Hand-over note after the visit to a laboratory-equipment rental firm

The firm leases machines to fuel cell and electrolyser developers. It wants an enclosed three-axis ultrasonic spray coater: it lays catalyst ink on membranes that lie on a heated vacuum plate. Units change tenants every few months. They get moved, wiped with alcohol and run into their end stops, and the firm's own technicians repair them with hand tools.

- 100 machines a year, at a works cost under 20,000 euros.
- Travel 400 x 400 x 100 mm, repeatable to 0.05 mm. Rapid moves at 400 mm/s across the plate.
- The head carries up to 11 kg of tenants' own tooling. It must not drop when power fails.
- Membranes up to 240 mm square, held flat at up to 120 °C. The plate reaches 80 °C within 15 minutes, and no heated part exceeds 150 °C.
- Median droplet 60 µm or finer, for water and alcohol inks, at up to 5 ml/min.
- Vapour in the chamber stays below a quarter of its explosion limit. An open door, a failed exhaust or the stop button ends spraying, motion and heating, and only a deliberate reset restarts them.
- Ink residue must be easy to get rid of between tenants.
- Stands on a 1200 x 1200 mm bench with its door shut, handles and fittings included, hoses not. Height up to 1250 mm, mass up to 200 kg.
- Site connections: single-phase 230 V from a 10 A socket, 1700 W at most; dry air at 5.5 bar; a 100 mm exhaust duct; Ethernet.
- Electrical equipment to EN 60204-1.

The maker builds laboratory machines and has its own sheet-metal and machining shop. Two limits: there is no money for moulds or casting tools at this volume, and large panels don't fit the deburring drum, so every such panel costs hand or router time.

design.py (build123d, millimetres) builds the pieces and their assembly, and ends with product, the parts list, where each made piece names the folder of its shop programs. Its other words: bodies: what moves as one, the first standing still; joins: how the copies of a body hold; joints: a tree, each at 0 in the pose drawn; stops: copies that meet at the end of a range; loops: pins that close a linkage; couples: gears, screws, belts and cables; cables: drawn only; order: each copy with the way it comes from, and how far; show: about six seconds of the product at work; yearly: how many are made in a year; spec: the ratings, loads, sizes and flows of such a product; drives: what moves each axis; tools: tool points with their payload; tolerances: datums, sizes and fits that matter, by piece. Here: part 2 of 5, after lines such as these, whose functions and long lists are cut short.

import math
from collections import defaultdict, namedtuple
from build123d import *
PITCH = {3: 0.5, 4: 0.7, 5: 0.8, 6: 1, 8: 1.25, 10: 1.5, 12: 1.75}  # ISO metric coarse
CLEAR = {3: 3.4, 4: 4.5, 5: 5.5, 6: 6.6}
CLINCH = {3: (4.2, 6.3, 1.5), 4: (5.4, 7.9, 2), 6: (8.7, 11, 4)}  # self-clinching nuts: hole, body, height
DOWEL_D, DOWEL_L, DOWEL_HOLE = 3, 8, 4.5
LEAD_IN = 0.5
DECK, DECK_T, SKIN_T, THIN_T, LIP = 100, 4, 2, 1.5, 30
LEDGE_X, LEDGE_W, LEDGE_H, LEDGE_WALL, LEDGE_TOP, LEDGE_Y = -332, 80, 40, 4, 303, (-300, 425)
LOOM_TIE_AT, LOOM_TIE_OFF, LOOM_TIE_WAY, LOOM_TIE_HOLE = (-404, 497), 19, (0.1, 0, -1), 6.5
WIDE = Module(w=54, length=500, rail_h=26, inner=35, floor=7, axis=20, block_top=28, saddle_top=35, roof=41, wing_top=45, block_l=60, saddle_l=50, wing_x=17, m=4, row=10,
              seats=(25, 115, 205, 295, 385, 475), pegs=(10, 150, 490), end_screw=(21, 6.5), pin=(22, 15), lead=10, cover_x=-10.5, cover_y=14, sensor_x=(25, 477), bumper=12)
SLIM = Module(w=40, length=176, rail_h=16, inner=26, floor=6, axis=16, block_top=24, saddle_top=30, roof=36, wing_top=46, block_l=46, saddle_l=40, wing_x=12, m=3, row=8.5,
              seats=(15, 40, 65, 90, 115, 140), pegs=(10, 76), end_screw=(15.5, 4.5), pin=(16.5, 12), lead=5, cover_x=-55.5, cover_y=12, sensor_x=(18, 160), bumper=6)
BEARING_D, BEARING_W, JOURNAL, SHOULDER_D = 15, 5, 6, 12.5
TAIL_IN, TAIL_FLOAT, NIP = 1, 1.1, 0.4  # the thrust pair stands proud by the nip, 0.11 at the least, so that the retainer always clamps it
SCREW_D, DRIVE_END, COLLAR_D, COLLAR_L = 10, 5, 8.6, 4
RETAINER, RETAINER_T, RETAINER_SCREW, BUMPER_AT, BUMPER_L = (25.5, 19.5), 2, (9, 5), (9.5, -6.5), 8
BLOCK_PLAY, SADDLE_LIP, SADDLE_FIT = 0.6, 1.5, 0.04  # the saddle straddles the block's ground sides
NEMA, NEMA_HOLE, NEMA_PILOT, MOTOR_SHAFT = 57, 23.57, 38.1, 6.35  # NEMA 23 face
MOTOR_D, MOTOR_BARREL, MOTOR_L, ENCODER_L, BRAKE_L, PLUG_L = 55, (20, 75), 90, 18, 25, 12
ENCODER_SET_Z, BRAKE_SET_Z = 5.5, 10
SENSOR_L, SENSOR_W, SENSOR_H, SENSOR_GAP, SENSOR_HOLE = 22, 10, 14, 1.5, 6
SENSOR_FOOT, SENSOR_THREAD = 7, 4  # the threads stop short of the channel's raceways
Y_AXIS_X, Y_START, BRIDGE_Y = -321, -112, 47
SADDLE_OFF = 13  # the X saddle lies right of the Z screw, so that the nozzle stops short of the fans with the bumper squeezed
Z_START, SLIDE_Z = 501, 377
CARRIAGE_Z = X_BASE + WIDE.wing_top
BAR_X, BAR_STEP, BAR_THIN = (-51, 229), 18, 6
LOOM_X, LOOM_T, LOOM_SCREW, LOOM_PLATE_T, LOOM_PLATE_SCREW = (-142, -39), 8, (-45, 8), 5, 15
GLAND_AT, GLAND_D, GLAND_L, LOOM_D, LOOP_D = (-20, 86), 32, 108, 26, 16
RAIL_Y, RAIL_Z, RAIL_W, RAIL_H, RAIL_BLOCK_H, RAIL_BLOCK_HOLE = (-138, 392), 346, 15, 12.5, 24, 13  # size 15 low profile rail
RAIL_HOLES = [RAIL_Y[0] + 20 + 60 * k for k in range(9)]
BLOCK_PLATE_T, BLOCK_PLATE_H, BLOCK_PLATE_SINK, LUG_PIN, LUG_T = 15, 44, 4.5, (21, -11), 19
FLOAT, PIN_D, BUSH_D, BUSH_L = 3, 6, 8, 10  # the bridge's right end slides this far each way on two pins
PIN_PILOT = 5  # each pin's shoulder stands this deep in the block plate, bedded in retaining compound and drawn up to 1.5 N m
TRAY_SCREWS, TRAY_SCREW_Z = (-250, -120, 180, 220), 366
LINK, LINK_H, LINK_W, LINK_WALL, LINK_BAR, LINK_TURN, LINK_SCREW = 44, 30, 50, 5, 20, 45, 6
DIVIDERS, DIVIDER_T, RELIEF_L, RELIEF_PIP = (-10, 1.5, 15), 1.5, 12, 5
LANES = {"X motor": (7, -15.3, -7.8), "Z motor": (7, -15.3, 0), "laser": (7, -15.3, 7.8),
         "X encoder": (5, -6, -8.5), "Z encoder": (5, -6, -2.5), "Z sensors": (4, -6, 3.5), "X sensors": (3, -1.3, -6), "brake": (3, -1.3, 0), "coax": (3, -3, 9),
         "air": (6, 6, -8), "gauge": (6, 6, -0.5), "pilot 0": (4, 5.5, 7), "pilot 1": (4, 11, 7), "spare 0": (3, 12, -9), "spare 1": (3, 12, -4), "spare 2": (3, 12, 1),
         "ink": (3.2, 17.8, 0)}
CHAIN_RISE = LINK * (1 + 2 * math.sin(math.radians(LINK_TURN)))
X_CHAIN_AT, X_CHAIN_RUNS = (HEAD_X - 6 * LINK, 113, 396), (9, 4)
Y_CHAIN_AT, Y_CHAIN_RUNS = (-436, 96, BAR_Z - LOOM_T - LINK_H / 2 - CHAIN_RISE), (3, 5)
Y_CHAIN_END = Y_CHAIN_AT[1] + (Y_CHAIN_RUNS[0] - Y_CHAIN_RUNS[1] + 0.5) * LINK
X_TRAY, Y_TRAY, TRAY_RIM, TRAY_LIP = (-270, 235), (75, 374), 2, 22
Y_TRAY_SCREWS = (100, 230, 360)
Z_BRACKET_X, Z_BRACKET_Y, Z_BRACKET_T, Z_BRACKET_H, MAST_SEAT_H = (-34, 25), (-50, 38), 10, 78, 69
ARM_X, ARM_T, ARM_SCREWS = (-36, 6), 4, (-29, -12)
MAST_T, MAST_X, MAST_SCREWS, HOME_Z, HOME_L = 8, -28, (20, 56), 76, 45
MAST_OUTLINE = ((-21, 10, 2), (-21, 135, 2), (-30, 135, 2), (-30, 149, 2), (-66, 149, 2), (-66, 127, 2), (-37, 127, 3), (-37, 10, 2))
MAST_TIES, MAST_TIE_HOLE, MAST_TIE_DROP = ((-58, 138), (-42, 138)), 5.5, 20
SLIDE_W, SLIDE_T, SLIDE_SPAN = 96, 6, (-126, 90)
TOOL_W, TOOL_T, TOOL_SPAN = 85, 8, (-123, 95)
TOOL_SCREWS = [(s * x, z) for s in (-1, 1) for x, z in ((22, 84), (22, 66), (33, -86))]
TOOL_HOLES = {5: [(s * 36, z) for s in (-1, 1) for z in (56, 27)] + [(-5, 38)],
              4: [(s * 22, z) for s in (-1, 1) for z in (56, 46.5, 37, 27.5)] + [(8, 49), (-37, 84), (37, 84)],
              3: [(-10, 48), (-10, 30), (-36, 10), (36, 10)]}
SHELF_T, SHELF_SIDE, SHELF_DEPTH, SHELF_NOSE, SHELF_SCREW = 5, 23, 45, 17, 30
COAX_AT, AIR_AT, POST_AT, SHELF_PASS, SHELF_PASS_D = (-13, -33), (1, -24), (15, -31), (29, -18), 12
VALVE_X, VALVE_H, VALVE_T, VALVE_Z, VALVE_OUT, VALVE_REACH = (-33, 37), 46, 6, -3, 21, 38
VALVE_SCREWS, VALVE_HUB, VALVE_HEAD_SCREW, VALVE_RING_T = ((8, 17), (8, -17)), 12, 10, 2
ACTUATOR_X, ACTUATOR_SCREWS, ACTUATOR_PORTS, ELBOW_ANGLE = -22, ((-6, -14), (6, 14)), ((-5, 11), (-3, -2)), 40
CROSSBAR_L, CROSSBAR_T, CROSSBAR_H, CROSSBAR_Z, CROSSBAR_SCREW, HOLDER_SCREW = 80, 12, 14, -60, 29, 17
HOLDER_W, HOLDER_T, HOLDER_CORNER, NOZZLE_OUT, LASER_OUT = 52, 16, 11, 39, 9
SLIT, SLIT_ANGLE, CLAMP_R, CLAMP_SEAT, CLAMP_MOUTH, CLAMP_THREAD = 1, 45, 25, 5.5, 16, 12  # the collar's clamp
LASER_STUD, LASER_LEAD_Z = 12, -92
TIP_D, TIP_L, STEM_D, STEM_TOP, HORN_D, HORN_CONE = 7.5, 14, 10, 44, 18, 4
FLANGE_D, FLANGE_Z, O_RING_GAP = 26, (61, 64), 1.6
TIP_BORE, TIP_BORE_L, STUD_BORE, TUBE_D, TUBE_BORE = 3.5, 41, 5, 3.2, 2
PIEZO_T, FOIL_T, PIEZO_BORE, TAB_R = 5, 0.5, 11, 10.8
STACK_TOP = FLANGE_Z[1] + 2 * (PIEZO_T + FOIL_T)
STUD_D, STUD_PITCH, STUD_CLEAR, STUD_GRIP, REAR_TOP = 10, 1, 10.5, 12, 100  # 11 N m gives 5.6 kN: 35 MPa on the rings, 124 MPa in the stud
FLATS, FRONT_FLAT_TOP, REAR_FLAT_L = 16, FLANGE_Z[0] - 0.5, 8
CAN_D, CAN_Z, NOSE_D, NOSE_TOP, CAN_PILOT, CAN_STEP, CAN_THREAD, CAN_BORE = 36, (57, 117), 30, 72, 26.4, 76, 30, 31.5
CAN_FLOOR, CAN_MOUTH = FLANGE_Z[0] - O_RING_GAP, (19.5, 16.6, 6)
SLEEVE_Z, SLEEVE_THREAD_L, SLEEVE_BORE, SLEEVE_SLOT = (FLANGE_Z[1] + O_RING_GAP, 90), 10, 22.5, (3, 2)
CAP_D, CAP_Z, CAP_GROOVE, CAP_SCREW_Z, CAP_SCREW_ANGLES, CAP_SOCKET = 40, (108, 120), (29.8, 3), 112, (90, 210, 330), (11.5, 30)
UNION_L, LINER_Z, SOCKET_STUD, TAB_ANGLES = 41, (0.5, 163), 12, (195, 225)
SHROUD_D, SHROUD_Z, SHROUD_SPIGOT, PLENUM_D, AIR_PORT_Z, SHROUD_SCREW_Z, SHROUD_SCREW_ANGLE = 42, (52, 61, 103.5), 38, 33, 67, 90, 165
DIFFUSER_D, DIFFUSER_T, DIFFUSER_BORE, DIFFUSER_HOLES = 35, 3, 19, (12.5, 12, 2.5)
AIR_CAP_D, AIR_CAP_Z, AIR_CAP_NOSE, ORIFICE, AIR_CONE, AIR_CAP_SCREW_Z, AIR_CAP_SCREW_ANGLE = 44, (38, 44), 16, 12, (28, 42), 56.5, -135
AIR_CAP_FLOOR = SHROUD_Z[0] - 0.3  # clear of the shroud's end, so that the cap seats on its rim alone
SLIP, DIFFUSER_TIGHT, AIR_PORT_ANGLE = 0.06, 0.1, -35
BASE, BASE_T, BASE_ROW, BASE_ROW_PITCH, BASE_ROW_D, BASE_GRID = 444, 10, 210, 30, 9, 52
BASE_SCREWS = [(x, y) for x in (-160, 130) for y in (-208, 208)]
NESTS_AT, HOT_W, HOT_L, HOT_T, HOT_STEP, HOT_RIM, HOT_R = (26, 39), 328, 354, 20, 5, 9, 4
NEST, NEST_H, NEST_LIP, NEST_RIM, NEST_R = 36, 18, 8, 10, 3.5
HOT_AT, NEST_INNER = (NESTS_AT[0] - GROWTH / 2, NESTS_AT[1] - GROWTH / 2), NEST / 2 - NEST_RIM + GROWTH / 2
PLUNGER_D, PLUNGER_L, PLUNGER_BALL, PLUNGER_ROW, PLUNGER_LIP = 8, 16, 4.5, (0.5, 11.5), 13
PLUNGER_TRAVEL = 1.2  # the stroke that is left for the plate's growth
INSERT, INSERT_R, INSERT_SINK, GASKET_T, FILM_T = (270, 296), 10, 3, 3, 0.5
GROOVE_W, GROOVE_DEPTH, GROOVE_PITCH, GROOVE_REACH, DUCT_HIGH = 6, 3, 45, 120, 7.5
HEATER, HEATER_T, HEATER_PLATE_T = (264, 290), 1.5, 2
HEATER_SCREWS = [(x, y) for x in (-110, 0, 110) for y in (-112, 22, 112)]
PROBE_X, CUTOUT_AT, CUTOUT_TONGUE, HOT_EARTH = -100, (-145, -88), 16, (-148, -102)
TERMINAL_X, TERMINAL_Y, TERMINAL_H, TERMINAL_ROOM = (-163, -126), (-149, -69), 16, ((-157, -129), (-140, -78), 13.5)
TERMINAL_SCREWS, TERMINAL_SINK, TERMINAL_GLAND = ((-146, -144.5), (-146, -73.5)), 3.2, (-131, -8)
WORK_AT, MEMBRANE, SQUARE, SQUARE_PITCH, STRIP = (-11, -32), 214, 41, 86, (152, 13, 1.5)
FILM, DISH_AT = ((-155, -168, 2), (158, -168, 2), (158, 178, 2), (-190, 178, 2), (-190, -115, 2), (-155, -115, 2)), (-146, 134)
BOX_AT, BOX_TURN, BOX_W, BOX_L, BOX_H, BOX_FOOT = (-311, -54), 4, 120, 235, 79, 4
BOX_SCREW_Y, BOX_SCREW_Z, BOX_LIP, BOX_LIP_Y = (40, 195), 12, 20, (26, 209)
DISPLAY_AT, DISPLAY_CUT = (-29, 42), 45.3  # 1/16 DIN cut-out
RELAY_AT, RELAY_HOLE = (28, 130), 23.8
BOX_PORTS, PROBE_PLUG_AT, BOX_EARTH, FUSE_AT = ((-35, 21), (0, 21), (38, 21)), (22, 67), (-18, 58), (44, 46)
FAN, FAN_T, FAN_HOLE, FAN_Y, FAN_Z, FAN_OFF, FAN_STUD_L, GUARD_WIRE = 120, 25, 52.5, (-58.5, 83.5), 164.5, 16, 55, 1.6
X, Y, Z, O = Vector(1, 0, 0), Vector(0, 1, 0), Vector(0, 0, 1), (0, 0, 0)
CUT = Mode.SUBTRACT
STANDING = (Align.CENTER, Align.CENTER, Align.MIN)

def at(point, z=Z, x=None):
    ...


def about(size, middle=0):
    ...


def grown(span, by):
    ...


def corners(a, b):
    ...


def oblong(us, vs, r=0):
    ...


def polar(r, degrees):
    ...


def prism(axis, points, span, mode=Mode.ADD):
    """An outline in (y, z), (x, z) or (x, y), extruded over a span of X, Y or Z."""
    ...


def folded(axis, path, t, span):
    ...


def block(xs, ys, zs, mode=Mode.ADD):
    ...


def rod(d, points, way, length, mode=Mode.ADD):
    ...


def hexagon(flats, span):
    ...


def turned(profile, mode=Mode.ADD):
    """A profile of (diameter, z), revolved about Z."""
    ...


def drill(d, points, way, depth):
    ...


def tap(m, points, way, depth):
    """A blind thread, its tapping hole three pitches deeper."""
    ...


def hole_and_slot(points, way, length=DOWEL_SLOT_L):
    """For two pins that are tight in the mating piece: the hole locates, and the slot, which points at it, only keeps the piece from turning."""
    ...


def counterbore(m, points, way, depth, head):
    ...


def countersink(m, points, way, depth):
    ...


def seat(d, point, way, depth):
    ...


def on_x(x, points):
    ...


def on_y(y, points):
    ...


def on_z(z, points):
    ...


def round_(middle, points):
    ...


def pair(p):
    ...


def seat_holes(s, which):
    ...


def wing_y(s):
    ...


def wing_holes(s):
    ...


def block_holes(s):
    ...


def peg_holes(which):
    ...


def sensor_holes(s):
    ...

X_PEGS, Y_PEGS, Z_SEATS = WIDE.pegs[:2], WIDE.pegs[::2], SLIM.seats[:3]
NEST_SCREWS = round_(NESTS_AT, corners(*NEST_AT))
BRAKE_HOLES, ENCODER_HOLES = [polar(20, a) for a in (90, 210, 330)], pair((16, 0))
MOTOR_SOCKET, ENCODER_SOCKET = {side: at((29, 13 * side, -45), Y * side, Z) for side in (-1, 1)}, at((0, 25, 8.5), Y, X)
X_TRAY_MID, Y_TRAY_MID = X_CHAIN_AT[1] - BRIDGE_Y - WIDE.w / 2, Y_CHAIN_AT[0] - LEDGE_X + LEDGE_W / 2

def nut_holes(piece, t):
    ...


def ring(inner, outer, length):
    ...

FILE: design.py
def make_loom_block():
    with BuildPart() as body:
        block(LOOM_X, about(WIDE.w), (-LOOM_T, BAR_THIN))
        block((BAR_X[0] - 0.5, LOOM_X[1]), about(WIDE.w), (0, BAR_THIN), CUT)
        prism("Z", oblong((LOOM_X[0] - 10, Y_CHAIN_AT[0] - Y_AXIS_X + LINK_W / 2 + 7), (Y_CHAIN_END - BRIDGE_Y + LINK_BAR / 2, WIDE.w), 5.5), (-LOOM_T, 3 - LOOM_T), CUT)  # the chain lifts here
        drill(4, [(LOOM_SCREW[0], y, 0) for y in (-LOOM_SCREW[1], LOOM_SCREW[1])], -Z, LOOM_T)
        tap(4, on_z(-LOOM_T, round_((Y_CHAIN_AT[0] - Y_AXIS_X, Y_CHAIN_END - BRIDGE_Y), pair((LINK_SCREW, 0)))), Z, 9)
        tap(4, on_x(LOOM_X[0], pair((LOOM_PLATE_SCREW, -1))), X, 9)
    return body.part


def make_loom_plate():
    (y, z), half = GLAND_AT, WIDE.w / 2
    with BuildPart() as plate:
        prism("X", [(half, -LOOM_T, 2), (half, 20, 10), (y + 24, z + 24, 10), (y - 24, z + 24, 10), (y - 24, z - 24, 10), (-half, 20, 10), (-half, -LOOM_T, 2)], (-LOOM_PLATE_T, 0))
        drill(GLAND_D + 0.5, [(0, y, z)], -X, LOOM_PLATE_T)
        drill(CLEAR[4], on_x(0, pair((LOOM_PLATE_SCREW, -1))), -X, LOOM_PLATE_T)
    return plate.part


def make_x_chain_tray():
    top = X_CHAIN_AT[2] - LINK_H / 2
    with BuildPart() as tray:
        folded("X", [(X_TRAY_MID + LINK_W / 2 + TRAY_RIM, 0), (0, 0), (0, -TRAY_LIP)], SKIN_T, X_TRAY)
        drill(CLEAR[4], [(x, 0, TRAY_SCREW_Z - top) for x in TRAY_SCREWS], Y, SKIN_T)
        nut_holes("X chain tray", SKIN_T)
    return tray.part


def make_y_chain_tray():
    rise = LEDGE_TOP - LEDGE_H / 2 - Y_CHAIN_AT[2] + LINK_H / 2
    with BuildPart() as tray:
        folded("Y", [(Y_TRAY_MID - LINK_W / 2 - TRAY_RIM, -SKIN_T), (0, -SKIN_T), (0, rise + 10)], SKIN_T, Y_TRAY)
        drill(CLEAR[4], [(0, y, rise) for y in Y_TRAY_SCREWS], -X, SKIN_T)
        nut_holes("Y chain tray", SKIN_T)
    return tray.part


def make_z_bracket():
    front, rear = Z_BRACKET_Y
    with BuildPart() as bracket:
        block((Z_BRACKET_X[0], SADDLE_OFF + WIDE.saddle_l / 2), Z_BRACKET_Y, (0, Z_BRACKET_T))
        block(Z_BRACKET_X, (front, front + Z_BRACKET_T), (0, MAST_SEAT_H))
        block((-SLIM.w / 2, Z_BRACKET_X[1]), (front, front + Z_BRACKET_T), (0, Z_BRACKET_H))
        drill(CLEAR[5], on_z(0, round_((SADDLE_OFF, 0), wing_holes(WIDE))), Z, Z_BRACKET_T)
        hole_and_slot([(SADDLE_OFF, side * wing_y(WIDE), 0) for side in (-1, 1)], Z)
        drill(3, [(y, front, Z_START - CARRIAGE_Z - x) for x, y in seat_holes(SLIM, Z_SEATS)], Y, Z_BRACKET_T)
        hole_and_slot([(0, front, Z_START - CARRIAGE_Z - x) for x in SLIM.pegs], Y)
        drill(4, [(MAST_X, front, z) for z in MAST_SCREWS], Y, Z_BRACKET_T)
        tap(4, [(x, rear, Z_BRACKET_T / 2) for x in ARM_SCREWS], -Y, 10)
    return bracket.part


def make_chain_arm():
    y, top = X_CHAIN_AT[1] - BRIDGE_Y - Z_BRACKET_Y[1], X_CHAIN_AT[2] + CHAIN_RISE - LINK_H / 2 - CARRIAGE_Z
    with BuildPart() as arm:
        folded("X", [(y + LINK_W / 2, top), (0, top), (0, -1)], ARM_T, ARM_X)
        drill(CLEAR[4], [(x, 0, Z_BRACKET_T / 2) for x in ARM_SCREWS], Y, ARM_T)
        drill(4, [(-LINK / 2, v, top) for v in about(2 * LINK_SCREW, y)], -Z, ARM_T)
    return arm.part


def make_cable_mast():
    with BuildPart() as mast:
        prism("Y", MAST_OUTLINE, (-MAST_T, 0))
        drill(CLEAR[4], [(MAST_X, 0, z) for z in MAST_SCREWS], -Y, MAST_T)
        drill(8, [(MAST_X, 0, HOME_Z)], -Y, MAST_T)
        drill(MAST_TIE_HOLE, on_y(0, MAST_TIES), -Y, MAST_T)
    return mast.part


# ---------------------------------------------------------------- head
def make_slide_plate():
    with BuildPart() as plate:
        block(about(SLIDE_W), (-SLIDE_T - TOOL_T, 0), SLIDE_SPAN)
        block(about(TOOL_W + 0.4), (-SLIDE_T - TOOL_T, -SLIDE_T), SLIDE_SPAN, CUT)
        countersink(5, [(y, -SLIDE_T, x) for x, y in wing_holes(SLIM)], Y, SLIDE_T)
        hole_and_slot(on_y(0, pair((wing_y(SLIM), 0))), -Y)
        drill(4, on_y(0, TOOL_SCREWS), -Y, SLIDE_T)
    return plate.part


def make_tool_plate():
    with BuildPart() as plate:
        block(about(TOOL_W), (0, TOOL_T), TOOL_SPAN)
        counterbore(4, on_y(0, TOOL_SCREWS), Y, TOOL_T, 4)
        for m, points in TOOL_HOLES.items():
            drill(m, on_y(0, points), Y, TOOL_T)
        drill(4, on_y(0, round_((0, VALVE_Z), VALVE_SCREWS) + pair((CROSSBAR_SCREW, CROSSBAR_Z))), Y, TOOL_T)
        tap(3, on_z(TOOL_SPAN[1], pair((SHELF_SCREW, TOOL_T / 2))), -Z, 8)
    return plate.part


def make_head_shelf():
    half = [(TOOL_W / 2, 1), (TOOL_W / 2, -SHELF_SIDE, 4), (SHELF_NOSE, -SHELF_DEPTH, 4)]
    with BuildPart() as shelf:
        prism("Z", half + [(-p[0], *p[1:]) for p in half[::-1]], (0, SHELF_T))
        countersink(3, on_z(SHELF_T, pair((SHELF_SCREW, -TOOL_T / 2))), -Z, SHELF_T)
        for d, point in ((6.5, COAX_AT), (12.5, AIR_AT), (4, POST_AT), (SHELF_PASS_D, SHELF_PASS)):
            drill(d, [(*point, 0)], Z, SHELF_T)
    return shelf.part


def make_valve_bracket():
    right = VALVE_X[1]
    with BuildPart() as bracket:
        block(VALVE_X, (-VALVE_T, 0), about(VALVE_H))
        block((right - VALVE_T, right), (-VALVE_REACH, 0), about(VALVE_H))
        drill(CLEAR[4], on_y(0, VALVE_SCREWS), -Y, VALVE_T)
        drill(3, on_y(0, round_((ACTUATOR_X, 0), ACTUATOR_SCREWS)), -Y, VALVE_T)
        drill(VALVE_HUB + 0.5, [(right, -VALVE_OUT, 0)], -X, VALVE_T)
        drill(CLEAR[3], [(right, -VALVE_OUT, z) for z in about(2 * VALVE_HEAD_SCREW)], -X, VALVE_T)
    return bracket.part


def make_crossbar():
    with BuildPart() as bar:
        with BuildSketch(Plane.XZ):
            SlotOverall(CROSSBAR_L, CROSSBAR_H)
        extrude(amount=CROSSBAR_T)
        counterbore(4, on_y(-CROSSBAR_T, pair((CROSSBAR_SCREW, 0))), Y, CROSSBAR_T, 3)
        drill(CLEAR[4], on_z(CROSSBAR_H / 2, pair((HOLDER_SCREW, -CROSSBAR_T / 2))), -Z, CROSSBAR_H)
    return bar.part


SLIT_WAY, CLAMP_WAY = Vector(*polar(1, SLIT_ANGLE)), Vector(*polar(1, SLIT_ANGLE - 90))
CLAMP_AT = Vector(0, -NOZZLE_OUT, -HOLDER_T / 2) + SLIT_WAY * CLAMP_R


def closed_collar():
    w, front = HOLDER_W / 2, -NOZZLE_OUT - HOLDER_W / 2
    half = [(w, 0, 2), (w, front + HOLDER_CORNER, 4), (w - HOLDER_CORNER, front, 4)]
    with BuildPart() as collar:
        prism("Z", half + [(-p[0], *p[1:]) for p in half[::-1]], (-HOLDER_T, 0))
        seat(CAN_D, (0, -NOZZLE_OUT, -HOLDER_T), Z, HOLDER_T)
        drill(CAP_D + 0.5, [(0, -NOZZLE_OUT, 0)], -Z, CAP_Z[1] - CAN_Z[1])  # the cap's rim lies here, so a slack clamp can't drop the nozzle
        drill(4, on_z(0, pair((HOLDER_SCREW, -CROSSBAR_T / 2))), -Z, HOLDER_T)
        drill(6, [(0, -LASER_OUT, -HOLDER_T)], Z, HOLDER_T)
    return collar.part


def make_nozzle_collar():
    with BuildPart() as collar:
        add(closed_collar())
        with Locations(at(CLAMP_AT, CLAMP_WAY, SLIT_WAY)):
            Box(CAN_D, HOLDER_T, SLIT, mode=CUT)
        counterbore(4, [CLAMP_AT + CLAMP_WAY * CLAMP_MOUTH], -CLAMP_WAY, CLAMP_MOUTH, CLAMP_MOUTH - CLAMP_SEAT)
        tap(4, [CLAMP_AT], -CLAMP_WAY, CLAMP_THREAD)
    return collar.part


# ---------------------------------------------------------------- nozzle; profiles are (diameter, z)
FRONT_HORN = [(TIP_D, 0), (STEM_D, TIP_L), (STEM_D, STEM_TOP), (HORN_D, STEM_TOP + HORN_CONE), (HORN_D, FLANGE_Z[0]), (FLANGE_D, FLANGE_Z[0]), (FLANGE_D, FLANGE_Z[1])]
STUD = [(PIEZO_BORE, FLANGE_Z[1]), (STUD_D, FLANGE_Z[1] + LEAD_IN), (STUD_D, REAR_TOP - LEAD_IN), (STUD_D - 2 * LEAD_IN, REAR_TOP)]
CAN = [(NOSE_D, CAN_Z[0]), (NOSE_D, NOSE_TOP), (CAN_D - SLIP - 2 * LEAD_IN, NOSE_TOP), (CAN_D - SLIP, NOSE_TOP + LEAD_IN), (CAN_D - SLIP, CAN_Z[1])]
CAN_INSIDE = [(CAN_BORE, CAN_Z[1]), (CAN_BORE, SLEEVE_Z[1]), (CAN_THREAD - 1, SLEEVE_Z[1]), (CAN_THREAD - 1, CAN_STEP), (CAN_PILOT, CAN_STEP), (CAN_PILOT, CAN_FLOOR), (FLATS, CAN_FLOOR)]
CAN_THREAD_L = SLEEVE_THREAD_L + 2
SLEEVE = [(FLANGE_D, SLEEVE_Z[0]), (FLANGE_D, CAN_STEP), (CAN_THREAD - 1.4, CAN_STEP), (CAN_THREAD - 1.4, SLEEVE_Z[1] - SLEEVE_THREAD_L - 0.7), (CAN_THREAD, SLEEVE_Z[1] - SLEEVE_THREAD_L), (CAN_THREAD, SLEEVE_Z[1])]
CAP = [(CAN_BORE - SLIP - 2 * LEAD_IN, CAP_Z[0]), (CAN_BORE - SLIP, CAP_Z[0] + LEAD_IN), (CAN_BORE - SLIP, CAN_Z[1]), (CAP_D, CAN_Z[1]), (CAP_D, CAP_Z[1] - LEAD_IN), (CAP_D - 2 * LEAD_IN, CAP_Z[1])]
SHROUD = [(SHROUD_SPIGOT - SLIP - 2 * LEAD_IN, SHROUD_Z[0]), (SHROUD_SPIGOT - SLIP, SHROUD_Z[0] + LEAD_IN), (SHROUD_SPIGOT - SLIP, SHROUD_Z[1]), (SHROUD_D, SHROUD_Z[1]), (SHROUD_D, SHROUD_Z[2])]
SHROUD_BORE = [(CAN_D + 2 * LEAD_IN, SHROUD_Z[2]), (CAN_D, SHROUD_Z[2] - LEAD_IN), (CAN_D, NOSE_TOP), (PLENUM_D, NOSE_TOP), (PLENUM_D, SHROUD_Z[0] + DIFFUSER_T),
               (DIFFUSER_D, SHROUD_Z[0] + DIFFUSER_T), (DIFFUSER_D, SHROUD_Z[0])]
AIR_CAP = [(AIR_CAP_NOSE, AIR_CAP_Z[0]), (AIR_CAP_D, AIR_CAP_Z[1]), (AIR_CAP_D, SHROUD_Z[1])]
AIR_CAP_BORE = [(SHROUD_SPIGOT + 2 * LEAD_IN, SHROUD_Z[1]), (SHROUD_SPIGOT, SHROUD_Z[1] - LEAD_IN), (SHROUD_SPIGOT, AIR_CAP_FLOOR), (AIR_CONE[0], AIR_CAP_FLOOR), (ORIFICE, AIR_CONE[1]), (ORIFICE, AIR_CAP_Z[0])]
DIFFUSER = [(DIFFUSER_D + DIFFUSER_TIGHT, 0), (DIFFUSER_D + DIFFUSER_TIGHT, DIFFUSER_T - LEAD_IN), (DIFFUSER_D - 2 * LEAD_IN, DIFFUSER_T)]
AIR_CAP_SCREW_WAY, AIR_PORT_WAY, SHROUD_SCREW_WAY, *CAP_SCREW_WAYS = (Vector(*polar(1, a)) for a in (AIR_CAP_SCREW_ANGLE, AIR_PORT_ANGLE, SHROUD_SCREW_ANGLE, *CAP_SCREW_ANGLES))


def spanner_flats(zs):
    for side in (-1, 1):
        block(about(HORN_D), (side * FLATS / 2, side * HORN_D), zs, CUT)


def make_front_horn():
    with BuildPart() as horn:
        turned(FRONT_HORN + STUD + [(STUD_BORE, REAR_TOP), (STUD_BORE, TIP_BORE_L), (TIP_BORE, TIP_BORE_L - 0.3), (TIP_BORE, 0)])
        spanner_flats((STEM_TOP, FRONT_FLAT_TOP))
    return horn.part


def make_rear_horn():
    with BuildPart() as horn:
        turned([(STUD_D, STACK_TOP), (HORN_D, STACK_TOP), (HORN_D, REAR_TOP), (STUD_D, REAR_TOP)])
        drill(STUD_CLEAR, [(0, 0, STACK_TOP)], Z, REAR_TOP - STUD_GRIP - STACK_TOP)
        spanner_flats((REAR_TOP - REAR_FLAT_L, REAR_TOP))
    return horn.part


def make_electrode_foil():
    with BuildPart() as foil:
        with BuildSketch():
            Circle(HORN_D / 2)
            Rectangle(TAB_R, 3, align=(Align.MIN, Align.CENTER))
            Circle(PIEZO_BORE / 2, mode=CUT)
        extrude(amount=FOIL_T)
    return foil.part


def make_nozzle_housing():
    with BuildPart() as can:
        turned(CAN + CAN_INSIDE + [(FLATS, CAN_Z[0])])
        drill(CAN_THREAD, [(0, 0, SLEEVE_Z[1])], -Z, CAN_THREAD_L)
        prism("Z", oblong(about(CAN_MOUTH[0]), about(CAN_MOUTH[1]), CAN_MOUTH[2]), (CAN_Z[0], CAN_FLOOR), CUT)  # keys the horn by its flats
        for way in CAP_SCREW_WAYS:
            drill(3, [(0, 0, CAP_SCREW_Z)], way, CAN_D / 2)
    return can.part


def make_clamp_sleeve():
    with BuildPart() as sleeve:
        turned(SLEEVE + [(SLEEVE_BORE, SLEEVE_Z[1]), (SLEEVE_BORE, SLEEVE_Z[0])])
        block(about(CAN_D), about(SLEEVE_SLOT[0]), (SLEEVE_Z[1] - SLEEVE_SLOT[1], SLEEVE_Z[1]), CUT)  # for a tube key
    return sleeve.part


def make_nozzle_cap():
    with BuildPart() as cap:
        turned(CAP + [(6, CAP_Z[1]), (6, CAP_Z[0])])
        turned(oblong((CAP_GROOVE[0], CAN_BORE), about(CAP_GROOVE[1], CAP_SCREW_Z)), CUT)
        drill(5, [(*polar(*CAP_SOCKET), CAP_Z[0])], Z, CAP_Z[1] - CAP_Z[0])
    return cap.part


def make_air_shroud():
    with BuildPart() as shroud:
        turned(SHROUD + SHROUD_BORE)
        drill(5, [(0, 0, AIR_PORT_Z)], AIR_PORT_WAY, SHROUD_D / 2)
        drill(3, [(0, 0, SHROUD_SCREW_Z)], SHROUD_SCREW_WAY, SHROUD_D / 2)
    return shroud.part


def make_air_cap():
    with BuildPart() as cap:
        turned(AIR_CAP + AIR_CAP_BORE)
        drill(3, [(0, 0, AIR_CAP_SCREW_Z)], AIR_CAP_SCREW_WAY, AIR_CAP_D / 2)
    return cap.part


def make_air_diffuser():
    r, count, d = DIFFUSER_HOLES
    with BuildPart() as disc:
        turned(DIFFUSER + [(DIFFUSER_BORE, DIFFUSER_T), (DIFFUSER_BORE, 0)])
        drill(d, on_z(0, [polar(r, 360 * k / count) for k in range(count)]), Z, DIFFUSER_T)
    return disc.part


# ---------------------------------------------------------------- base plate, heated plate and its control box
def make_base_plate():
    row = range(-BASE_ROW, BASE_ROW + 1, BASE_ROW_PITCH)
    grid = {((i - 3.5) * BASE_GRID, (k - 3.5) * BASE_GRID) for i in range(8) for k in range(8)}
    with BuildPart() as plate:
        prism("Z", oblong(about(BASE), about(BASE), 8), (0, BASE_T))
        drill(BASE_ROW_D, [(-BASE_ROW, y, 0) for y in row], Z, BASE_T)
        drill(6, [(BASE_ROW, y, 0) for y in row], Z, BASE_T)
        drill(4, on_z(0, sorted(grid | set(NEST_SCREWS))), Z, BASE_T)
        countersink(4, on_z(BASE_T, BASE_SCREWS), -Z, BASE_T)
    return plate.part

PLUNGERS = [(way * -NEST_INNER + across * u + Z * (NEST_H + PLUNGER_LIP / 2), way) for way, across in ((X, Y), (Y, X)) for u in PLUNGER_ROW]


def make_insulating_foot(lip=NEST_LIP):
    with BuildPart() as foot:
        block(about(NEST), about(NEST), (0, NEST_H + lip))
        prism("Z", oblong((-NEST_INNER, NEST), (-NEST_INNER, NEST), NEST_R), (NEST_H, NEST_H + lip), CUT)
        counterbore(4, [(0, 0, NEST_H)], -Z, NEST_H, 10)
    return foot.part


def make_plunger_foot():
    with BuildPart() as foot:
        add(make_insulating_foot(PLUNGER_LIP))
        for point, way in PLUNGERS:
            drill(PLUNGER_D, [point], -way, NEST_RIM)
    return foot.part


def land(r=HOT_R):
    return oblong(about(HOT_W - 2 * HOT_RIM), about(HOT_L - 2 * HOT_RIM), r)


def insert_outline(play=0):
    return oblong(about(INSERT[0] + play), about(INSERT[1] + play), INSERT_R)


def make_vacuum_plate():
    floor, port_y = HOT_T - INSERT_SINK, 3 * GROOVE_PITCH
    with BuildPart() as plate:
        prism("Z", oblong(about(HOT_W), about(HOT_L), HOT_R), (0, HOT_T - HOT_STEP))
        prism("Z", land(), (0, HOT_T))
        prism("Z", insert_outline(0.4), (floor, HOT_T), CUT)
        with BuildSketch(Plane.XY.offset(floor)):  # seven grooves on one spine
            with GridLocations(0, GROOVE_PITCH, 1, 7):
                SlotCenterToCenter(2 * GROOVE_REACH, GROOVE_W)
            Rectangle(GROOVE_W, 2 * port_y)
        extrude(amount=-GROOVE_DEPTH, mode=CUT)
        drill(3.5, [(0, port_y, floor)], -Z, floor - DUCT_HIGH)
        drill(5 - PITCH[5], [(0, HOT_L / 2, DUCT_HIGH)], -Y, HOT_L / 2 - port_y + 3)
        with Locations(at((0, port_y - 3, DUCT_HIGH), -Y)):  # the drill's point
            Cone(2.1, 0, 1.26, align=STANDING, mode=CUT)
        drill(5, [(0, HOT_L / 2, DUCT_HIGH)], -Y, 7)
        tap(6, [(PROBE_X, HOT_L / 2, DUCT_HIGH)], -Y, 10)
        drill(10, on_z(0, [CUTOUT_AT]), Z, 4)  # room for the cut-out's nut, which stands on the heater plate
        tap(3, on_z(0, TERMINAL_SCREWS), Z, 8)
        tap(4, on_z(0, [*HEATER_SCREWS, HOT_EARTH]), Z, 8)
    return plate.part


def make_plate_gasket():
    with BuildPart() as gasket:
        prism("Z", land(), (0, GASKET_T))
        prism("Z", insert_outline(), (0, GASKET_T), CUT)
    return gasket.part


def make_mask_film():
    with BuildPart() as film:
        prism("Z", FILM, (0, FILM_T))
        block(about(MEMBRANE + 0.6, WORK_AT[0]), about(MEMBRANE + 0.6, WORK_AT[1]), (0, FILM_T), CUT)
    return film.part


def make_border_strip():
    with BuildPart() as strip:
        prism("Z", oblong(about(STRIP[0]), about(STRIP[1]), 1), (0, STRIP[2]))
    return strip.part


def heater_sheet(t, hole):
    with BuildPart() as sheet:
        prism("Z", oblong(about(HEATER[0]), about(HEATER[1]), 5), (0, t))
        drill(hole, on_z(0, HEATER_SCREWS), Z, t)
    return sheet.part


def make_heater_plate():
    x, y = CUTOUT_AT
    with BuildPart() as sheet:
        add(heater_sheet(HEATER_PLATE_T, CLEAR[4]))
        block((x - CUTOUT_TONGUE / 2, 1 - HEATER[0] / 2), about(CUTOUT_TONGUE, y), (0, HEATER_PLATE_T))  # carries the cut-out beside the mat
        nut_holes("Heater plate", HEATER_PLATE_T)
    return sheet.part


def make_terminal_cover():
    xs, ys, deep = TERMINAL_ROOM
    with BuildPart() as cover:
        prism("Z", oblong(TERMINAL_X, TERMINAL_Y, 2), (-TERMINAL_H, 0))
        prism("Z", oblong(xs, ys, 3.5), (-deep, 0), CUT)
        block((-HEATER[0] / 2 - 0.5, TERMINAL_X[1]), TERMINAL_Y, (-HEATER_T - HEATER_PLATE_T - 0.2, 0), CUT)  # laps over the mat's edge, where its leads come out
        counterbore(3, on_z(-TERMINAL_H, TERMINAL_SCREWS), Z, TERMINAL_H, TERMINAL_SINK)
        drill(10, on_x(TERMINAL_X[0], [TERMINAL_GLAND]), X, xs[0] - TERMINAL_X[0])
    return cover.part


def make_box_chassis():
    t, w, top = SKIN_T, BOX_W / 2, BOX_H - THIN_T
    with BuildPart() as chassis:
        folded("X", [(0, top), (0, 0), (BOX_L, 0), (BOX_L, top)], t, (-w, w))
        for side in (-1, 1):
            block((side * (w - 2 * t - 1), side * w), BOX_LIP_Y, (0, t), CUT)
        folded("Y", [(-w, BOX_LIP), (-w, 0), (w, 0), (w, BOX_LIP)], t, grown(BOX_LIP_Y, -t))
        nut_holes("Box chassis", t)
        block(about(DISPLAY_CUT, DISPLAY_AT[0]), (0, t), about(DISPLAY_CUT, DISPLAY_AT[1]), CUT)
        drill(12.3, on_y(BOX_L, [*BOX_PORTS, FUSE_AT]), -Y, t)
        drill(12, on_y(BOX_L, [PROBE_PLUG_AT]), -Y, t)
    return chassis.part


def make_box_cover():
    w, top = BOX_W / 2 + THIN_T, BOX_H + THIN_T
    with BuildPart() as cover:
        folded("Y", [(w, 1), (w, top), (-w, top), (-w, 1)], THIN_T, (-2, BOX_L + 1))
        drill(CLEAR[3], [(-w, y, BOX_SCREW_Z) for y in BOX_SCREW_Y], X, 2 * w)
        with BuildSketch(Plane.YZ):
            with Locations((BOX_L - 50, BOX_H - 22)):
                with GridLocations(28, 9, 2, 3):
                    SlotOverall(18, 3)
        extrude(amount=w, both=True, mode=CUT)
    return cover.part


# ---------------------------------------------------------------- bought: fasteners
def shank(m, length):
    return [(m, 0), (m, 0.12 * m - length), (0.76 * m, -length), (0, -length)]


def key_socket(flats, top, depth):
    prism("Z", [polar(flats / math.sqrt(3), 60 * k) for k in range(6)], (top - depth, top), CUT)


def make_cap_screw(m, length):
    head = {3: 5.5, 4: 7, 5: 8.5, 6: 10}[m]
    with BuildPart() as screw:
        turned([(0, m), (0.9 * head, m), (head, 0.9 * m), (head, 0), *shank(m, length)])
        key_socket(max(m - 1, 2.5), m, 0.55 * m)
    return screw.part


def make_button_screw(m, length):
    with BuildPart() as screw:
        turned([(0, 0.55 * m), (0.8 * m, 0.55 * m), (1.4 * m, 0.39 * m), (1.9 * m, 0.08 * m), (1.9 * m, 0), *shank(m, length)])
        key_socket(m / 2 + 0.5, 0.55 * m, 0.33 * m)
    return screw.part


def make_countersunk_screw(m, length):
    with BuildPart() as screw:
        turned([(0, 0), (2.24 * m, 0), (m, -0.62 * m), *shank(m, length)[1:]])
        key_socket(m / 2 + 0.5, 0, 0.44 * m)
    return screw.part


def make_set_screw(m, length):
    with BuildPart() as screw:
        turned([(0, 0), *shank(m, length)])
        key_socket(m / 2, 0, 0.39 * length)
    return screw.part


def make_shoulder_screw():
    length = PIN_PILOT + LUG_T + 2 * FLOAT
    with BuildPart() as screw:
        turned([(0, length + 4.5), (9.2, length + 4.5), (10, length + 4.1), (10, length), (PIN_D, length), (PIN_D, 0), *shank(5, 9.5)])
        key_socket(3, length + 4.5, 2.4)
    return screw.part


def make_ball_plunger():
    with BuildPart() as body:
        turned([(0, 0), *shank(PLUNGER_D, PLUNGER_L)])
        drill(PLUNGER_BALL, [O], -Z, 10)
        block(about(PLUNGER_D), about(1.2), (-PLUNGER_L, 1.5 - PLUNGER_L), CUT)
    return body.part


def make_plunger_ball():
    """Set a quarter turn past touching the cold plate: pressed in by 0.3 of its 1.5 stroke, to 18 N."""
    with BuildPart() as ball:
        with Locations((0, 0, PLUNGER_TRAVEL - PLUNGER_BALL / 2)):
            Sphere(PLUNGER_BALL / 2)
    return ball.part


def make_fan_stud():
    with BuildPart() as stud:
        turned([(0, 0), *shank(4, FAN_STUD_L)])
    return stud.part


def make_thumb_screw():
    with BuildPart() as screw:
        turned([(0, 3), (6, 3, 1), (6, 0), *shank(3, 4)])
    return screw.part


def make_nut(m, flats, high):
    with BuildPart() as nut:
        hexagon(flats, (0, high))
        drill(m, [O], Z, high)
    return nut.part


def make_clinch_nut(m):
    hole, body, high = CLINCH[m]
    with BuildPart() as nut:
        turned([(m, -0.9), (hole, -0.9), (hole, 0), (body, 0), (body, high), (m, high)])
    return nut.part


def make_dowel():
    with BuildPart() as pin:
        Cylinder(DOWEL_D / 2, DOWEL_L, align=STANDING)
        chamfer(pin.edges().filter_by(GeomType.CIRCLE), 0.3)
    return pin.part


# ---------------------------------------------------------------- bought: guides, screws and motors
def ball_rows(s, x):
    return [(x, side * s.inner / 2, z) for side in (-1, 1) for z in (s.floor + 3.2, s.rail_h - 3.2)]


def make_channel(s):
    with BuildPart() as rail:
        block((0, s.length), about(s.w), (0, s.rail_h))
        chamfer(rail.edges().filter_by(Axis.X), 0.8)
        block((0, s.length), about(s.inner), (s.floor, s.rail_h), CUT)
        drill(3, ball_rows(s, 0), X, s.length)
        counterbore(s.m, on_z(s.floor, seat_holes(s, s.seats)), -Z, s.floor, s.m + 0.2)
        drill(DOWEL_D, on_z(0, peg_holes(s.pegs)), Z, DOWEL_L / 2)
        for x, way in ((0, X), (s.length, -X)):
            drill(s.m, on_x(x, pair(s.end_screw)), way, 10)
            drill(DOWEL_D, on_x(x, pair(s.pin)), way, DOWEL_L / 2)
        drill(3, on_y(s.w / 2, sensor_holes(s)), -Y, SENSOR_THREAD)
    return rail.part


def make_nut_block(s):
    with BuildPart() as body:
        block(about(s.saddle_l), about(s.inner - BLOCK_PLAY), (s.floor + 1, s.block_top))
        block(about(s.block_l), about(s.inner - 1.2), (s.floor + 1, s.block_top - 1))  # ball returns and wipers
        rod(2.9, ball_rows(s, -s.saddle_l / 2), X, s.saddle_l)
        rod(4, [(s.block_l / 2, -s.row, s.axis + 3)], X, 3)  # grease nipple
        drill(SCREW_D + 0.4, [(-s.block_l / 2, 0, s.axis)], X, s.block_l)
        drill(s.m, on_z(s.block_top, block_holes(s)), -Z, 9)
    return body.part


def make_ball_screw(s):
    """Along z."""
    end = s.length + TAIL_IN
    track = [p for z in range(COLLAR_L + 6, end - 4, 5) for p in ((SCREW_D, z - 1.2), (SCREW_D - 1.8, z), (SCREW_D, z + 1.2))]
    groove = end + BEARING_W
    with BuildPart() as screw:
        turned([(0, -36), (DRIVE_END - 1, -36), (DRIVE_END, -35.5), (DRIVE_END, -22), (JOURNAL, -21.5), (JOURNAL, COLLAR_L), (SCREW_D, COLLAR_L), *track, (SCREW_D, end), (JOURNAL, end),
                (JOURNAL, groove), (5.7, groove), (5.7, groove + 0.8), (JOURNAL, groove + 0.8), (JOURNAL, groove + 2), (JOURNAL - 1, groove + 2.5), (0, groove + 2.5)])
    return screw.part


def make_inner_ring():
    return ring(JOURNAL, 8.9, BEARING_W)


def make_outer_ring():
    with BuildPart() as outer:
        turned([(9.1, 0.3), (12.6, 0.3), (12.6, 0), (BEARING_D, 0), (BEARING_D, BEARING_W), (12.6, BEARING_W), (12.6, BEARING_W - 0.3), (9.1, BEARING_W - 0.3)])
    return outer.part


def make_circlip():
    with BuildPart() as clip:
        add(ring(5.7, 8.4, 0.7))
        block((0, 5), about(1), (0, 0.7), CUT)
    return clip.part


def make_locknut():
    with BuildPart() as nut:
        hexagon(11, (0, 5))
        rod(COLLAR_D, [O], Z, 6)
        rod(3, [(0, 0, 2.5)], X, 6.3)  # set screw on its brass pad
        drill(JOURNAL, [O], Z, 6)
    return nut.part


def make_coupling():
    with BuildPart() as coupling:
        turned([(DRIVE_END, 0), (19, 0), (19, 27), (MOTOR_SHAFT, 27), (MOTOR_SHAFT, 12), (DRIVE_END, 12)])
        for side, z in ((1, 11.5), (-1, 13.5), (1, 15.5)):
            block((-5 * side, 10 * side), about(20), about(0.6, z), CUT)
        for z in (0, 19):
            block((0, 10), about(0.8), (z, z + 8), CUT)
            drill(4.6, [(6, 3, z + 4)], Y, 7)
            rod(2.5, [(6, -4, z + 4)], Y, 9)
    return coupling.part


def make_bumper(s):
    with BuildPart() as bumper:
        turned([(0, BUMPER_L), (s.bumper - 1, BUMPER_L), (s.bumper, BUMPER_L - 2), (s.bumper, 0), *shank(3, 6)])
    return bumper.part


def make_motor_flange():
    with BuildPart() as bell:
        prism("Z", oblong(about(NEMA), about(NEMA), 3), (-5, 0))
        turned([(0, -MOTOR_BARREL[0]), (MOTOR_D, -MOTOR_BARREL[0]), (MOTOR_D, 0), (NEMA_PILOT - 0.05, 0), (NEMA_PILOT - 0.05, 1.6), (0, 1.6)])
        drill(MOTOR_SHAFT + 0.1, [(0, 0, 2)], -Z, 30)
        drill(CLEAR[4], on_z(0, corners(NEMA_HOLE, NEMA_HOLE)), -Z, 5)
    return bell.part


def plug_nose(play):
    w, h = 7 + play, 2.4 + play
    return [(-w, -h), (w, -h), (w, h), (2 - w, h), (-w, h - 2)]


def make_lead_plug():
    with BuildPart() as plug:
        prism("Z", plug_nose(0), (-6, 0))
        prism("Y", [(6, -5.5), (7, -5.5), (7.5, -3), (6, -3)], about(3))
        prism("Z", oblong(about(16), about(8), 1.5), (0, PLUG_L))
    return plug.part


def plug_sockets(*places):
    with BuildPart(mode=Mode.PRIVATE) as room:
        prism("Z", plug_nose(0.1), (-6.2, 0))
        block((6, 7.7), about(3.4), (-6.2, -2.95))
    with Locations(*places):
        add(room.part, mode=CUT)


def make_motor_stator():
    with BuildPart() as stator:
        rod(MOTOR_D, [(0, 0, -MOTOR_BARREL[1])], Z, MOTOR_BARREL[1] - MOTOR_BARREL[0])
        prism("Z", oblong((20, 33), about(26), 2), (-58, -MOTOR_BARREL[0]))  # keyed power socket
        drill(28, [O], -Z, MOTOR_L)
        plug_sockets(*MOTOR_SOCKET.values())
    return stator.part


def make_motor_end_bell():
    with BuildPart() as bell:
        turned([(MOTOR_SHAFT + 0.1, -MOTOR_L), (MOTOR_D, -MOTOR_L, 1.5), (MOTOR_D, -MOTOR_BARREL[1]), (MOTOR_SHAFT + 0.1, -MOTOR_BARREL[1])])
        drill(3, on_z(-MOTOR_L, BRAKE_HOLES + ENCODER_HOLES), Z, 8)
    return bell.part


def make_motor_rotor(tail):
    with BuildPart() as rotor:
        turned([(0, 25), (MOTOR_SHAFT - 1, 25), (MOTOR_SHAFT, 24.5), (MOTOR_SHAFT, -20.1), (27, -20.1), (27, -74.9), (MOTOR_SHAFT, -74.9), (MOTOR_SHAFT, -MOTOR_L), (6, -MOTOR_L), (6, -MOTOR_L - tail), (0, -MOTOR_L - tail)])
    return rotor.part


def make_encoder():
    with BuildPart() as case:
        turned([(6.4, 0), (46, 0), (46, ENCODER_L, 3), (0, ENCODER_L), (0, 14), (24, 14), (24, 2), (6.4, 2)])
        block(about(20), (15, 25), (3, 14))
        plug_sockets(ENCODER_SOCKET)
        drill(CLEAR[3], [(0, 0, ENCODER_SET_Z)], -Y, 24)
        counterbore(3, on_z(ENCODER_L, ENCODER_HOLES), -Z, ENCODER_L, 3)
    return case.part


def make_encoder_disc():
    with BuildPart() as disc:
        turned([(6.03, 2.2), (12, 2.2), (12, 9), (23, 9), (23, 10), (6.03, 10)])
        drill(3, [(0, 0, ENCODER_SET_Z)], -Y, 7)
    return disc.part


def make_brake():
    with BuildPart() as brake:
        turned([(14, 0), (46, 0), (46, BRAKE_L), (14, BRAKE_L), (14, 6.2), (32, 6.2), (32, 2), (14, 2)])
        drill(CLEAR[3], [(0, 0, BRAKE_SET_Z)], -Y, 24)
        drill(3.2, on_z(0, BRAKE_HOLES), Z, BRAKE_L)
        drill(6.4, on_z(BRAKE_L, BRAKE_HOLES), -Z, 5)
        drill(3, on_z(BRAKE_L, ENCODER_HOLES), -Z, 8)
    return brake.part


def make_brake_disc():
    with BuildPart() as disc:
        turned([(6.03, 0.5), (12, 0.5), (12, 2.1), (31, 2.1), (31, 6.1), (12, 6.1), (12, 13), (6.03, 13)])
        drill(3, [(0, 0, BRAKE_SET_Z)], -Y, 7)
    return disc.part


def make_limit_sensor():
    """Its back lies on z = 0 and it senses toward +y."""
    with BuildPart() as sensor:
        prism("Z", oblong(about(SENSOR_L), (-3, SENSOR_H - 3), 1), (0, SENSOR_W))
        block(about(SENSOR_L), (-3, 3.5), (SENSOR_FOOT, SENSOR_W), CUT)
        drill(3.2, on_z(0, pair((SENSOR_HOLE, 0))), Z, SENSOR_W)
    return sensor.part


def make_home_sensor():
    with BuildPart() as sensor:
        turned([(0, -MAST_T), (8, -MAST_T), (8, HOME_L - MAST_T - 4), (0, HOME_L - MAST_T - 4)])
        hexagon(12, (0, 3))
    return sensor.part


def make_home_sensor_cap():
    tip = HOME_L - MAST_T
    with BuildPart() as cap:
        turned([(0, tip - 4), (10, tip - 4), (10, tip, 1), (0, tip)])
    return cap.part


def rail_section(play):
    w, h = RAIL_W / 2 + play, RAIL_H + play
    half = [(w, -play), (w, 4.5 + play), (w - 2, 6 + play), (w - 2, 8 - play), (w, 9.5 - play), (w, h - 1), (w - 1, h)]
    return half + [(-y, z) for y, z in half[::-1]]


def make_support_rail():
    with BuildPart() as rail:
        prism("X", rail_section(0), RAIL_Y)
        drill(CLEAR[4], [(x, 0, 0) for x in RAIL_HOLES], Z, RAIL_H)
        drill(7.5, [(x, 0, RAIL_H) for x in RAIL_HOLES], -Z, 5.3)
    return rail.part


def make_support_block():
    with BuildPart() as body:
        block(about(40), about(34), (4.5, RAIL_BLOCK_H))
        block(about(57), about(33), (4.5, RAIL_BLOCK_H - 1))
        rod(5, [(-28.5, 0, 18)], -X, 5)  # grease nipple
        for side in (-1, 1):  # screws of the end caps
            rod(5, on_x(side * 28.5, pair((12.5, 14))), X * side, 1.5)
            drill(2, on_x(side * 30, pair((12.5, 14))), X * -side, 1.2)
        prism("X", rail_section(0.06), about(60), CUT)
        drill(4, on_z(RAIL_BLOCK_H, corners(RAIL_BLOCK_HOLE, RAIL_BLOCK_HOLE)), -Z, 7)
    return body.part


def make_chain_link(end=False):
    """Pins at x = 0, eyes at x = LINK. An end link has one bar, with two countersunk holes, and no dividers."""
    outer, inner, middle = LINK_W / 2, LINK_W / 2 - LINK_WALL, (LINK_W - LINK_WALL) / 2
    with BuildPart() as link:
        for side in (-1, 1):
            block(about(LINK - LINK_H - 1, LINK / 2), (side * inner, side * outer), about(LINK_H))
            for x, a, b in ((0, inner, middle - 0.1), (LINK, middle + 0.1, outer)):
                rod(LINK_H, [(x, side * a, 0)], Y * side, b - a)
                block((x, LINK / 2), (side * a, side * b), about(LINK_H))
            rod(8, [(0, side * inner, 0)], Y * side, LINK_WALL)
        drill(8.2, [(LINK, -outer, 0)], Y, LINK_W)
        for side in (-1,) if end else (-1, 1):
            block(about(LINK_BAR, LINK / 2), about(2 * inner - 0.4), (side * (LINK_H / 2 - 3), side * LINK_H / 2))
            block(about(LINK - LINK_H - 1, LINK / 2), about(2 * inner), (side * (LINK_H / 2 - 3), side * LINK_H / 2))
        if end:
            countersink(4, [(LINK / 2, y, 3 - LINK_H / 2) for y in about(2 * LINK_SCREW)], -Z, 3)
            drill(RELIEF_PIP, [(LINK / 2, -outer, 0)], Y, LINK_W)
        else:
            for y in DIVIDERS:
                block(about(10, LINK / 2), about(DIVIDER_T, y), about(LINK_H))
    return link.part


def make_strain_relief():
    """Snaps between the cheeks of an end link; a cell closes round each line."""
    width = LINK_W - 2 * LINK_WALL
    with BuildPart() as relief:
        block(about(RELIEF_L, LINK / 2), about(width), about(LINK_H - 6))
        rod(RELIEF_PIP - 0.1, [(LINK / 2, -width / 2 - 0.6, 0)], Y, width + 1.2)
        for d, y, z in LANES.values():
            drill(d, [(0, y, z)], X, LINK)
    return relief.part


def make_loom_gland():
    with BuildPart() as gland:
        turned([(LOOM_D, -12), (GLAND_D, -12), (GLAND_D, 0), (40, 0), (40, 8), (38, 8), (38, 74), (39, 74), (39, 86), (34, 88), (LOOM_D + 3, GLAND_L), (LOOM_D, GLAND_L)])
    return gland.part


# ---------------------------------------------------------------- bought: fittings and the ink valve
def make_bulkhead():
    """Push-in at both ends; its hexagon stands on z = 0."""
    with BuildPart() as union:
        hexagon(14, (0, 9))
        rod(12, [(0, 0, -12)], Z, 23)
        drill(6, [(0, 0, -12)], Z, 23)
    return union.part


def make_release_collar(tube):
    return ring(tube, tube + 5, 3)


def make_air_tee():
    with BuildPart() as tee:
        rod(6, [(0, 0, -12)], Z, 20)
        rod(12, [(0, 0, 6)], Z, 36)
        rod(12, [(-6, 0, 23)], X, 26)
        drill(4, [(0, 0, -12)], Z, 54)
        drill(4, [(0, 0, 23)], X, 20)
    return tee.part


def make_air_fitting():
    with BuildPart() as fitting:
        turned([(0, -4), (5, -4), (5, 0), (10, 0), (10, 11), (0, 11)])
        hexagon(10.5, (0, 4))
        drill(2.5, [O], Z, 11)
        drill(0.8, [O], -Z, 4)
    return fitting.part


def make_vacuum_fitting():
    with BuildPart() as fitting:
        turned([(0, -5), (5, -5), (5, 0), (9, 0), (9, 18), (0, 18)])
        hexagon(10, (0, 4))
        hexagon(12, (8, 18))
        drill(2.5, [(0, 0, -5)], Z, 23)
    return fitting.part


def make_pilot_elbow():
    with BuildPart() as elbow:
        turned([(0, -4), (5, -4), (5, 0), (9, 0), (9, 14, 3), (0, 14)])
        rod(8, [(0, 0, 8)], X, 16)
        drill(2, [(0, 0, -4)], Z, 13)
        drill(2.5, [(0, 0, 8)], X, 16)
    return elbow.part


def make_coax_bulkhead():
    with BuildPart() as jack:
        hexagon(9, (0, 3))
        hexagon(8, (5, 11))
        rod(6.35, [(0, 0, -16)], Z, 27)
    return jack.part


def make_coax_boot():
    with BuildPart() as boot:
        turned([(0, 11), (7, 11), (7, 20), (4.5, 27), (0, 27)])
    return boot.part


def make_nozzle_socket():
    with BuildPart() as jack:
        turned([(0, -SOCKET_STUD), (5, -SOCKET_STUD), (5, 0), (6.35, 0), (6.35, 16), (4, 24), (0, 24)])
        rod(1, on_z(-SOCKET_STUD, [(0, 0), (1.8, 0)]), -Z, 3)  # solder cup and earth tag
        hexagon(8, (0, 3))
        hexagon(8, (8, 14))
    return jack.part


def make_ink_union():
    with BuildPart() as union:
        turned([(0, -7), (6, -7), (6, 0), (8, 0), (8, UNION_L), (0, UNION_L)])
        hexagon(10, (5, 18))
        hexagon(10, (UNION_L - 13, UNION_L - 1))
        drill(TUBE_D, [(0, 0, -7)], Z, UNION_L + 7)
    return union.part


def make_cable_tie(bundle):
    with BuildPart() as tie:
        turned(oblong((bundle, bundle + 2.4), about(3.6)))
        block((bundle / 2 + 0.3, bundle / 2 + 5), about(5), about(5.6))
    return tie.part


def make_loom_tie():
    with BuildPart() as tie:
        add(make_cable_tie(LOOM_D))
        rod(10, [(LOOM_TIE_OFF, 0, 0)], -X, 2)
        rod(LOOM_TIE_HOLE - 0.3, [(LOOM_TIE_OFF, 0, 0)], X, SKIN_T + 0.1)
        with Locations(at((LOOM_TIE_OFF + SKIN_T + 0.1, 0, 0), X)):
            Cone(LOOM_TIE_HOLE / 2 + 0.5, 1.5, 5, align=STANDING)
    return tie.part


def make_mast_tie():
    with BuildPart() as tie:
        add(ring(LOOP_D, LOOP_D + 2.4, 3.6))
        block((LOOP_D / 2 + 0.3, MAST_TIE_DROP + 4), about(8), (0, 1.5))
        rod(MAST_TIE_HOLE - 0.3, [(MAST_TIE_DROP, 0, 0)], -Z, MAST_T + 0.1)
        with Locations(at((MAST_TIE_DROP, 0, -MAST_T - 0.1), -Z)):
            Cone(MAST_TIE_HOLE / 2 + 0.5, 1.5, 5, align=STANDING)
    return tie.part


def make_tie_post():
    with BuildPart() as post:
        hexagon(7, (0, 25))
        rod(4, [O], -Z, 5)
    return post.part


def make_valve_head():
    """Along z from the bracket's outer face; the ports face +x and +y."""
    with BuildPart() as head:
        turned([(0, 0), (28, 0), (28, 24, 2), (0, 24)])
        drill(3, on_z(0, pair((VALVE_HEAD_SCREW, 0))), Z, 5)
        for way in (X, Y):
            drill(6.35, [way * 7 + Z * 10], way, 8)  # 1/4-28 flat bottom
            drill(1.5, [way * -0.5 + Z * 10], way, 8)
    return head.part


def make_valve_hub():
    return ring(5.06, VALVE_HUB, 20)


def make_valve_ring():
    with BuildPart() as disc:
        add(ring(VALVE_HUB + 0.2, 29, VALVE_RING_T))
        drill(CLEAR[3], on_z(0, pair((VALVE_HEAD_SCREW, 0))), Z, VALVE_RING_T)
    return disc.part


def make_valve_stem():
    with BuildPart() as stem:
        rod(5, [(0, 0, -0.1)], -Z, 31)
    return stem.part


def make_actuator_vane():
    with BuildPart() as vane:
        rod(5, [(-9, VALVE_T - VALVE_OUT, 0)], X, 33)
        block(about(7.8), about(2, VALVE_T - VALVE_OUT), (0, 7.8))
    return vane.part


def make_valve_coupling():
    with BuildPart() as coupling:
        add(ring(5, 18, 17))
        block((0, 10), about(0.8), (0, 17), CUT)
        for z in (3, 14):
            drill(4.4, [(5.5, 3, z)], Y, 7)
            rod(2.5, [(5.5, -4, z)], Y, 9)
    return coupling.part


def make_valve_actuator():
    """Its back lies on y = 0, its shaft points along +x."""
    with BuildPart() as body:
        prism("Y", oblong(about(21), about(36), 2), (-30, 0))
        drill(5.06, [(-9.1, VALVE_T - VALVE_OUT, 0)], X, 21)
        drill(16, [(-4, VALVE_T - VALVE_OUT, 0)], X, 8)
        drill(3.2, on_y(0, ACTUATOR_SCREWS), -Y, 30)
        drill(5, on_y(-30, ACTUATOR_PORTS), Y, 6)
    return body.part


def make_ink_nut():
    with BuildPart() as nut:
        turned([(3.2, 0), (6.35, 0), (6.35, 13), (9, 14), (9, 23), (3.2, 23)])
    return nut.part


def make_line_laser():
    with BuildPart() as laser:
        turned([(0, -LASER_STUD), (6, -LASER_STUD), (6, 0), (10, 0), (10, 32), (5, 32), (5, 31), (0, 31)])
    return laser.part


def make_piezo_ring():
    return ring(PIEZO_BORE, HORN_D, PIEZO_T)


def make_o_ring(bore, cord):
    with BuildPart() as seal:
        Torus((bore + cord) / 2, cord / 2)
    return seal.part


# ---------------------------------------------------------------- bought: heating, vacuum and the work
def make_porous_insert():
    with BuildPart() as insert:
        prism("Z", insert_outline(), (0, INSERT_SINK + GASKET_T))
    return insert.part


def make_heater_mat():
    return heater_sheet(HEATER_T, 8.5)


def make_stud_probe():
    with BuildPart() as probe:
        hexagon(10, (0, 5))
        rod(6, [(0, 0, -8)], Z, 22)
    return probe.part


def make_thermal_cutout():
    with BuildPart() as cutout:
        hexagon(10, (0, 8))
        rod(4, [O], -Z, 6)
    return cutout.part


def make_heater_gland():
    with BuildPart() as gland:
        turned([(0, -6), (10, -6), (10, 15), (0, 15)])
        hexagon(12, (0, 3))
        hexagon(12, (6, 14))
        drill(6, [(0, 0, -6)], Z, 21)
    return gland.part


def make_fuse_holder():
    with BuildPart() as holder:
        turned([(0, -30), (10, -30), (10, -10), (12, -10), (12, 0), (15, 0), (15, 3), (12, 3), (12, 9), (0, 9)])
        block(about(8), about(1.2), (7.5, 9), CUT)
    return holder.part


def make_square(side, t):
    with BuildPart() as sheet:
        prism("Z", oblong(about(side), about(side), 2), (0, t))
    return sheet.part


def make_petri_dish():
    with BuildPart() as dish:
        turned([(0, 0), (80, 0), (80, 14), (77, 14), (77, 1.5), (0, 1.5)])
    return dish.part


def make_solid_state_relay():
    with BuildPart() as relay:
        block(about(60), about(45), (0, 23))
        for side in (-1, 1):
            block((side * 19, side * 30), about(10), (3, 23), CUT)
        drill(CLEAR[4], on_z(0, pair((RELAY_HOLE, 0))), Z, 3)
        drill(8, on_z(23, corners(22, 12.7)), -Z, 2)
    return relay.part


def make_rubber_foot():
    with BuildPart() as foot:
        turned([(0, 0), (10, 0), (8.4, -BOX_FOOT), (0, -BOX_FOOT)])
    return foot.part
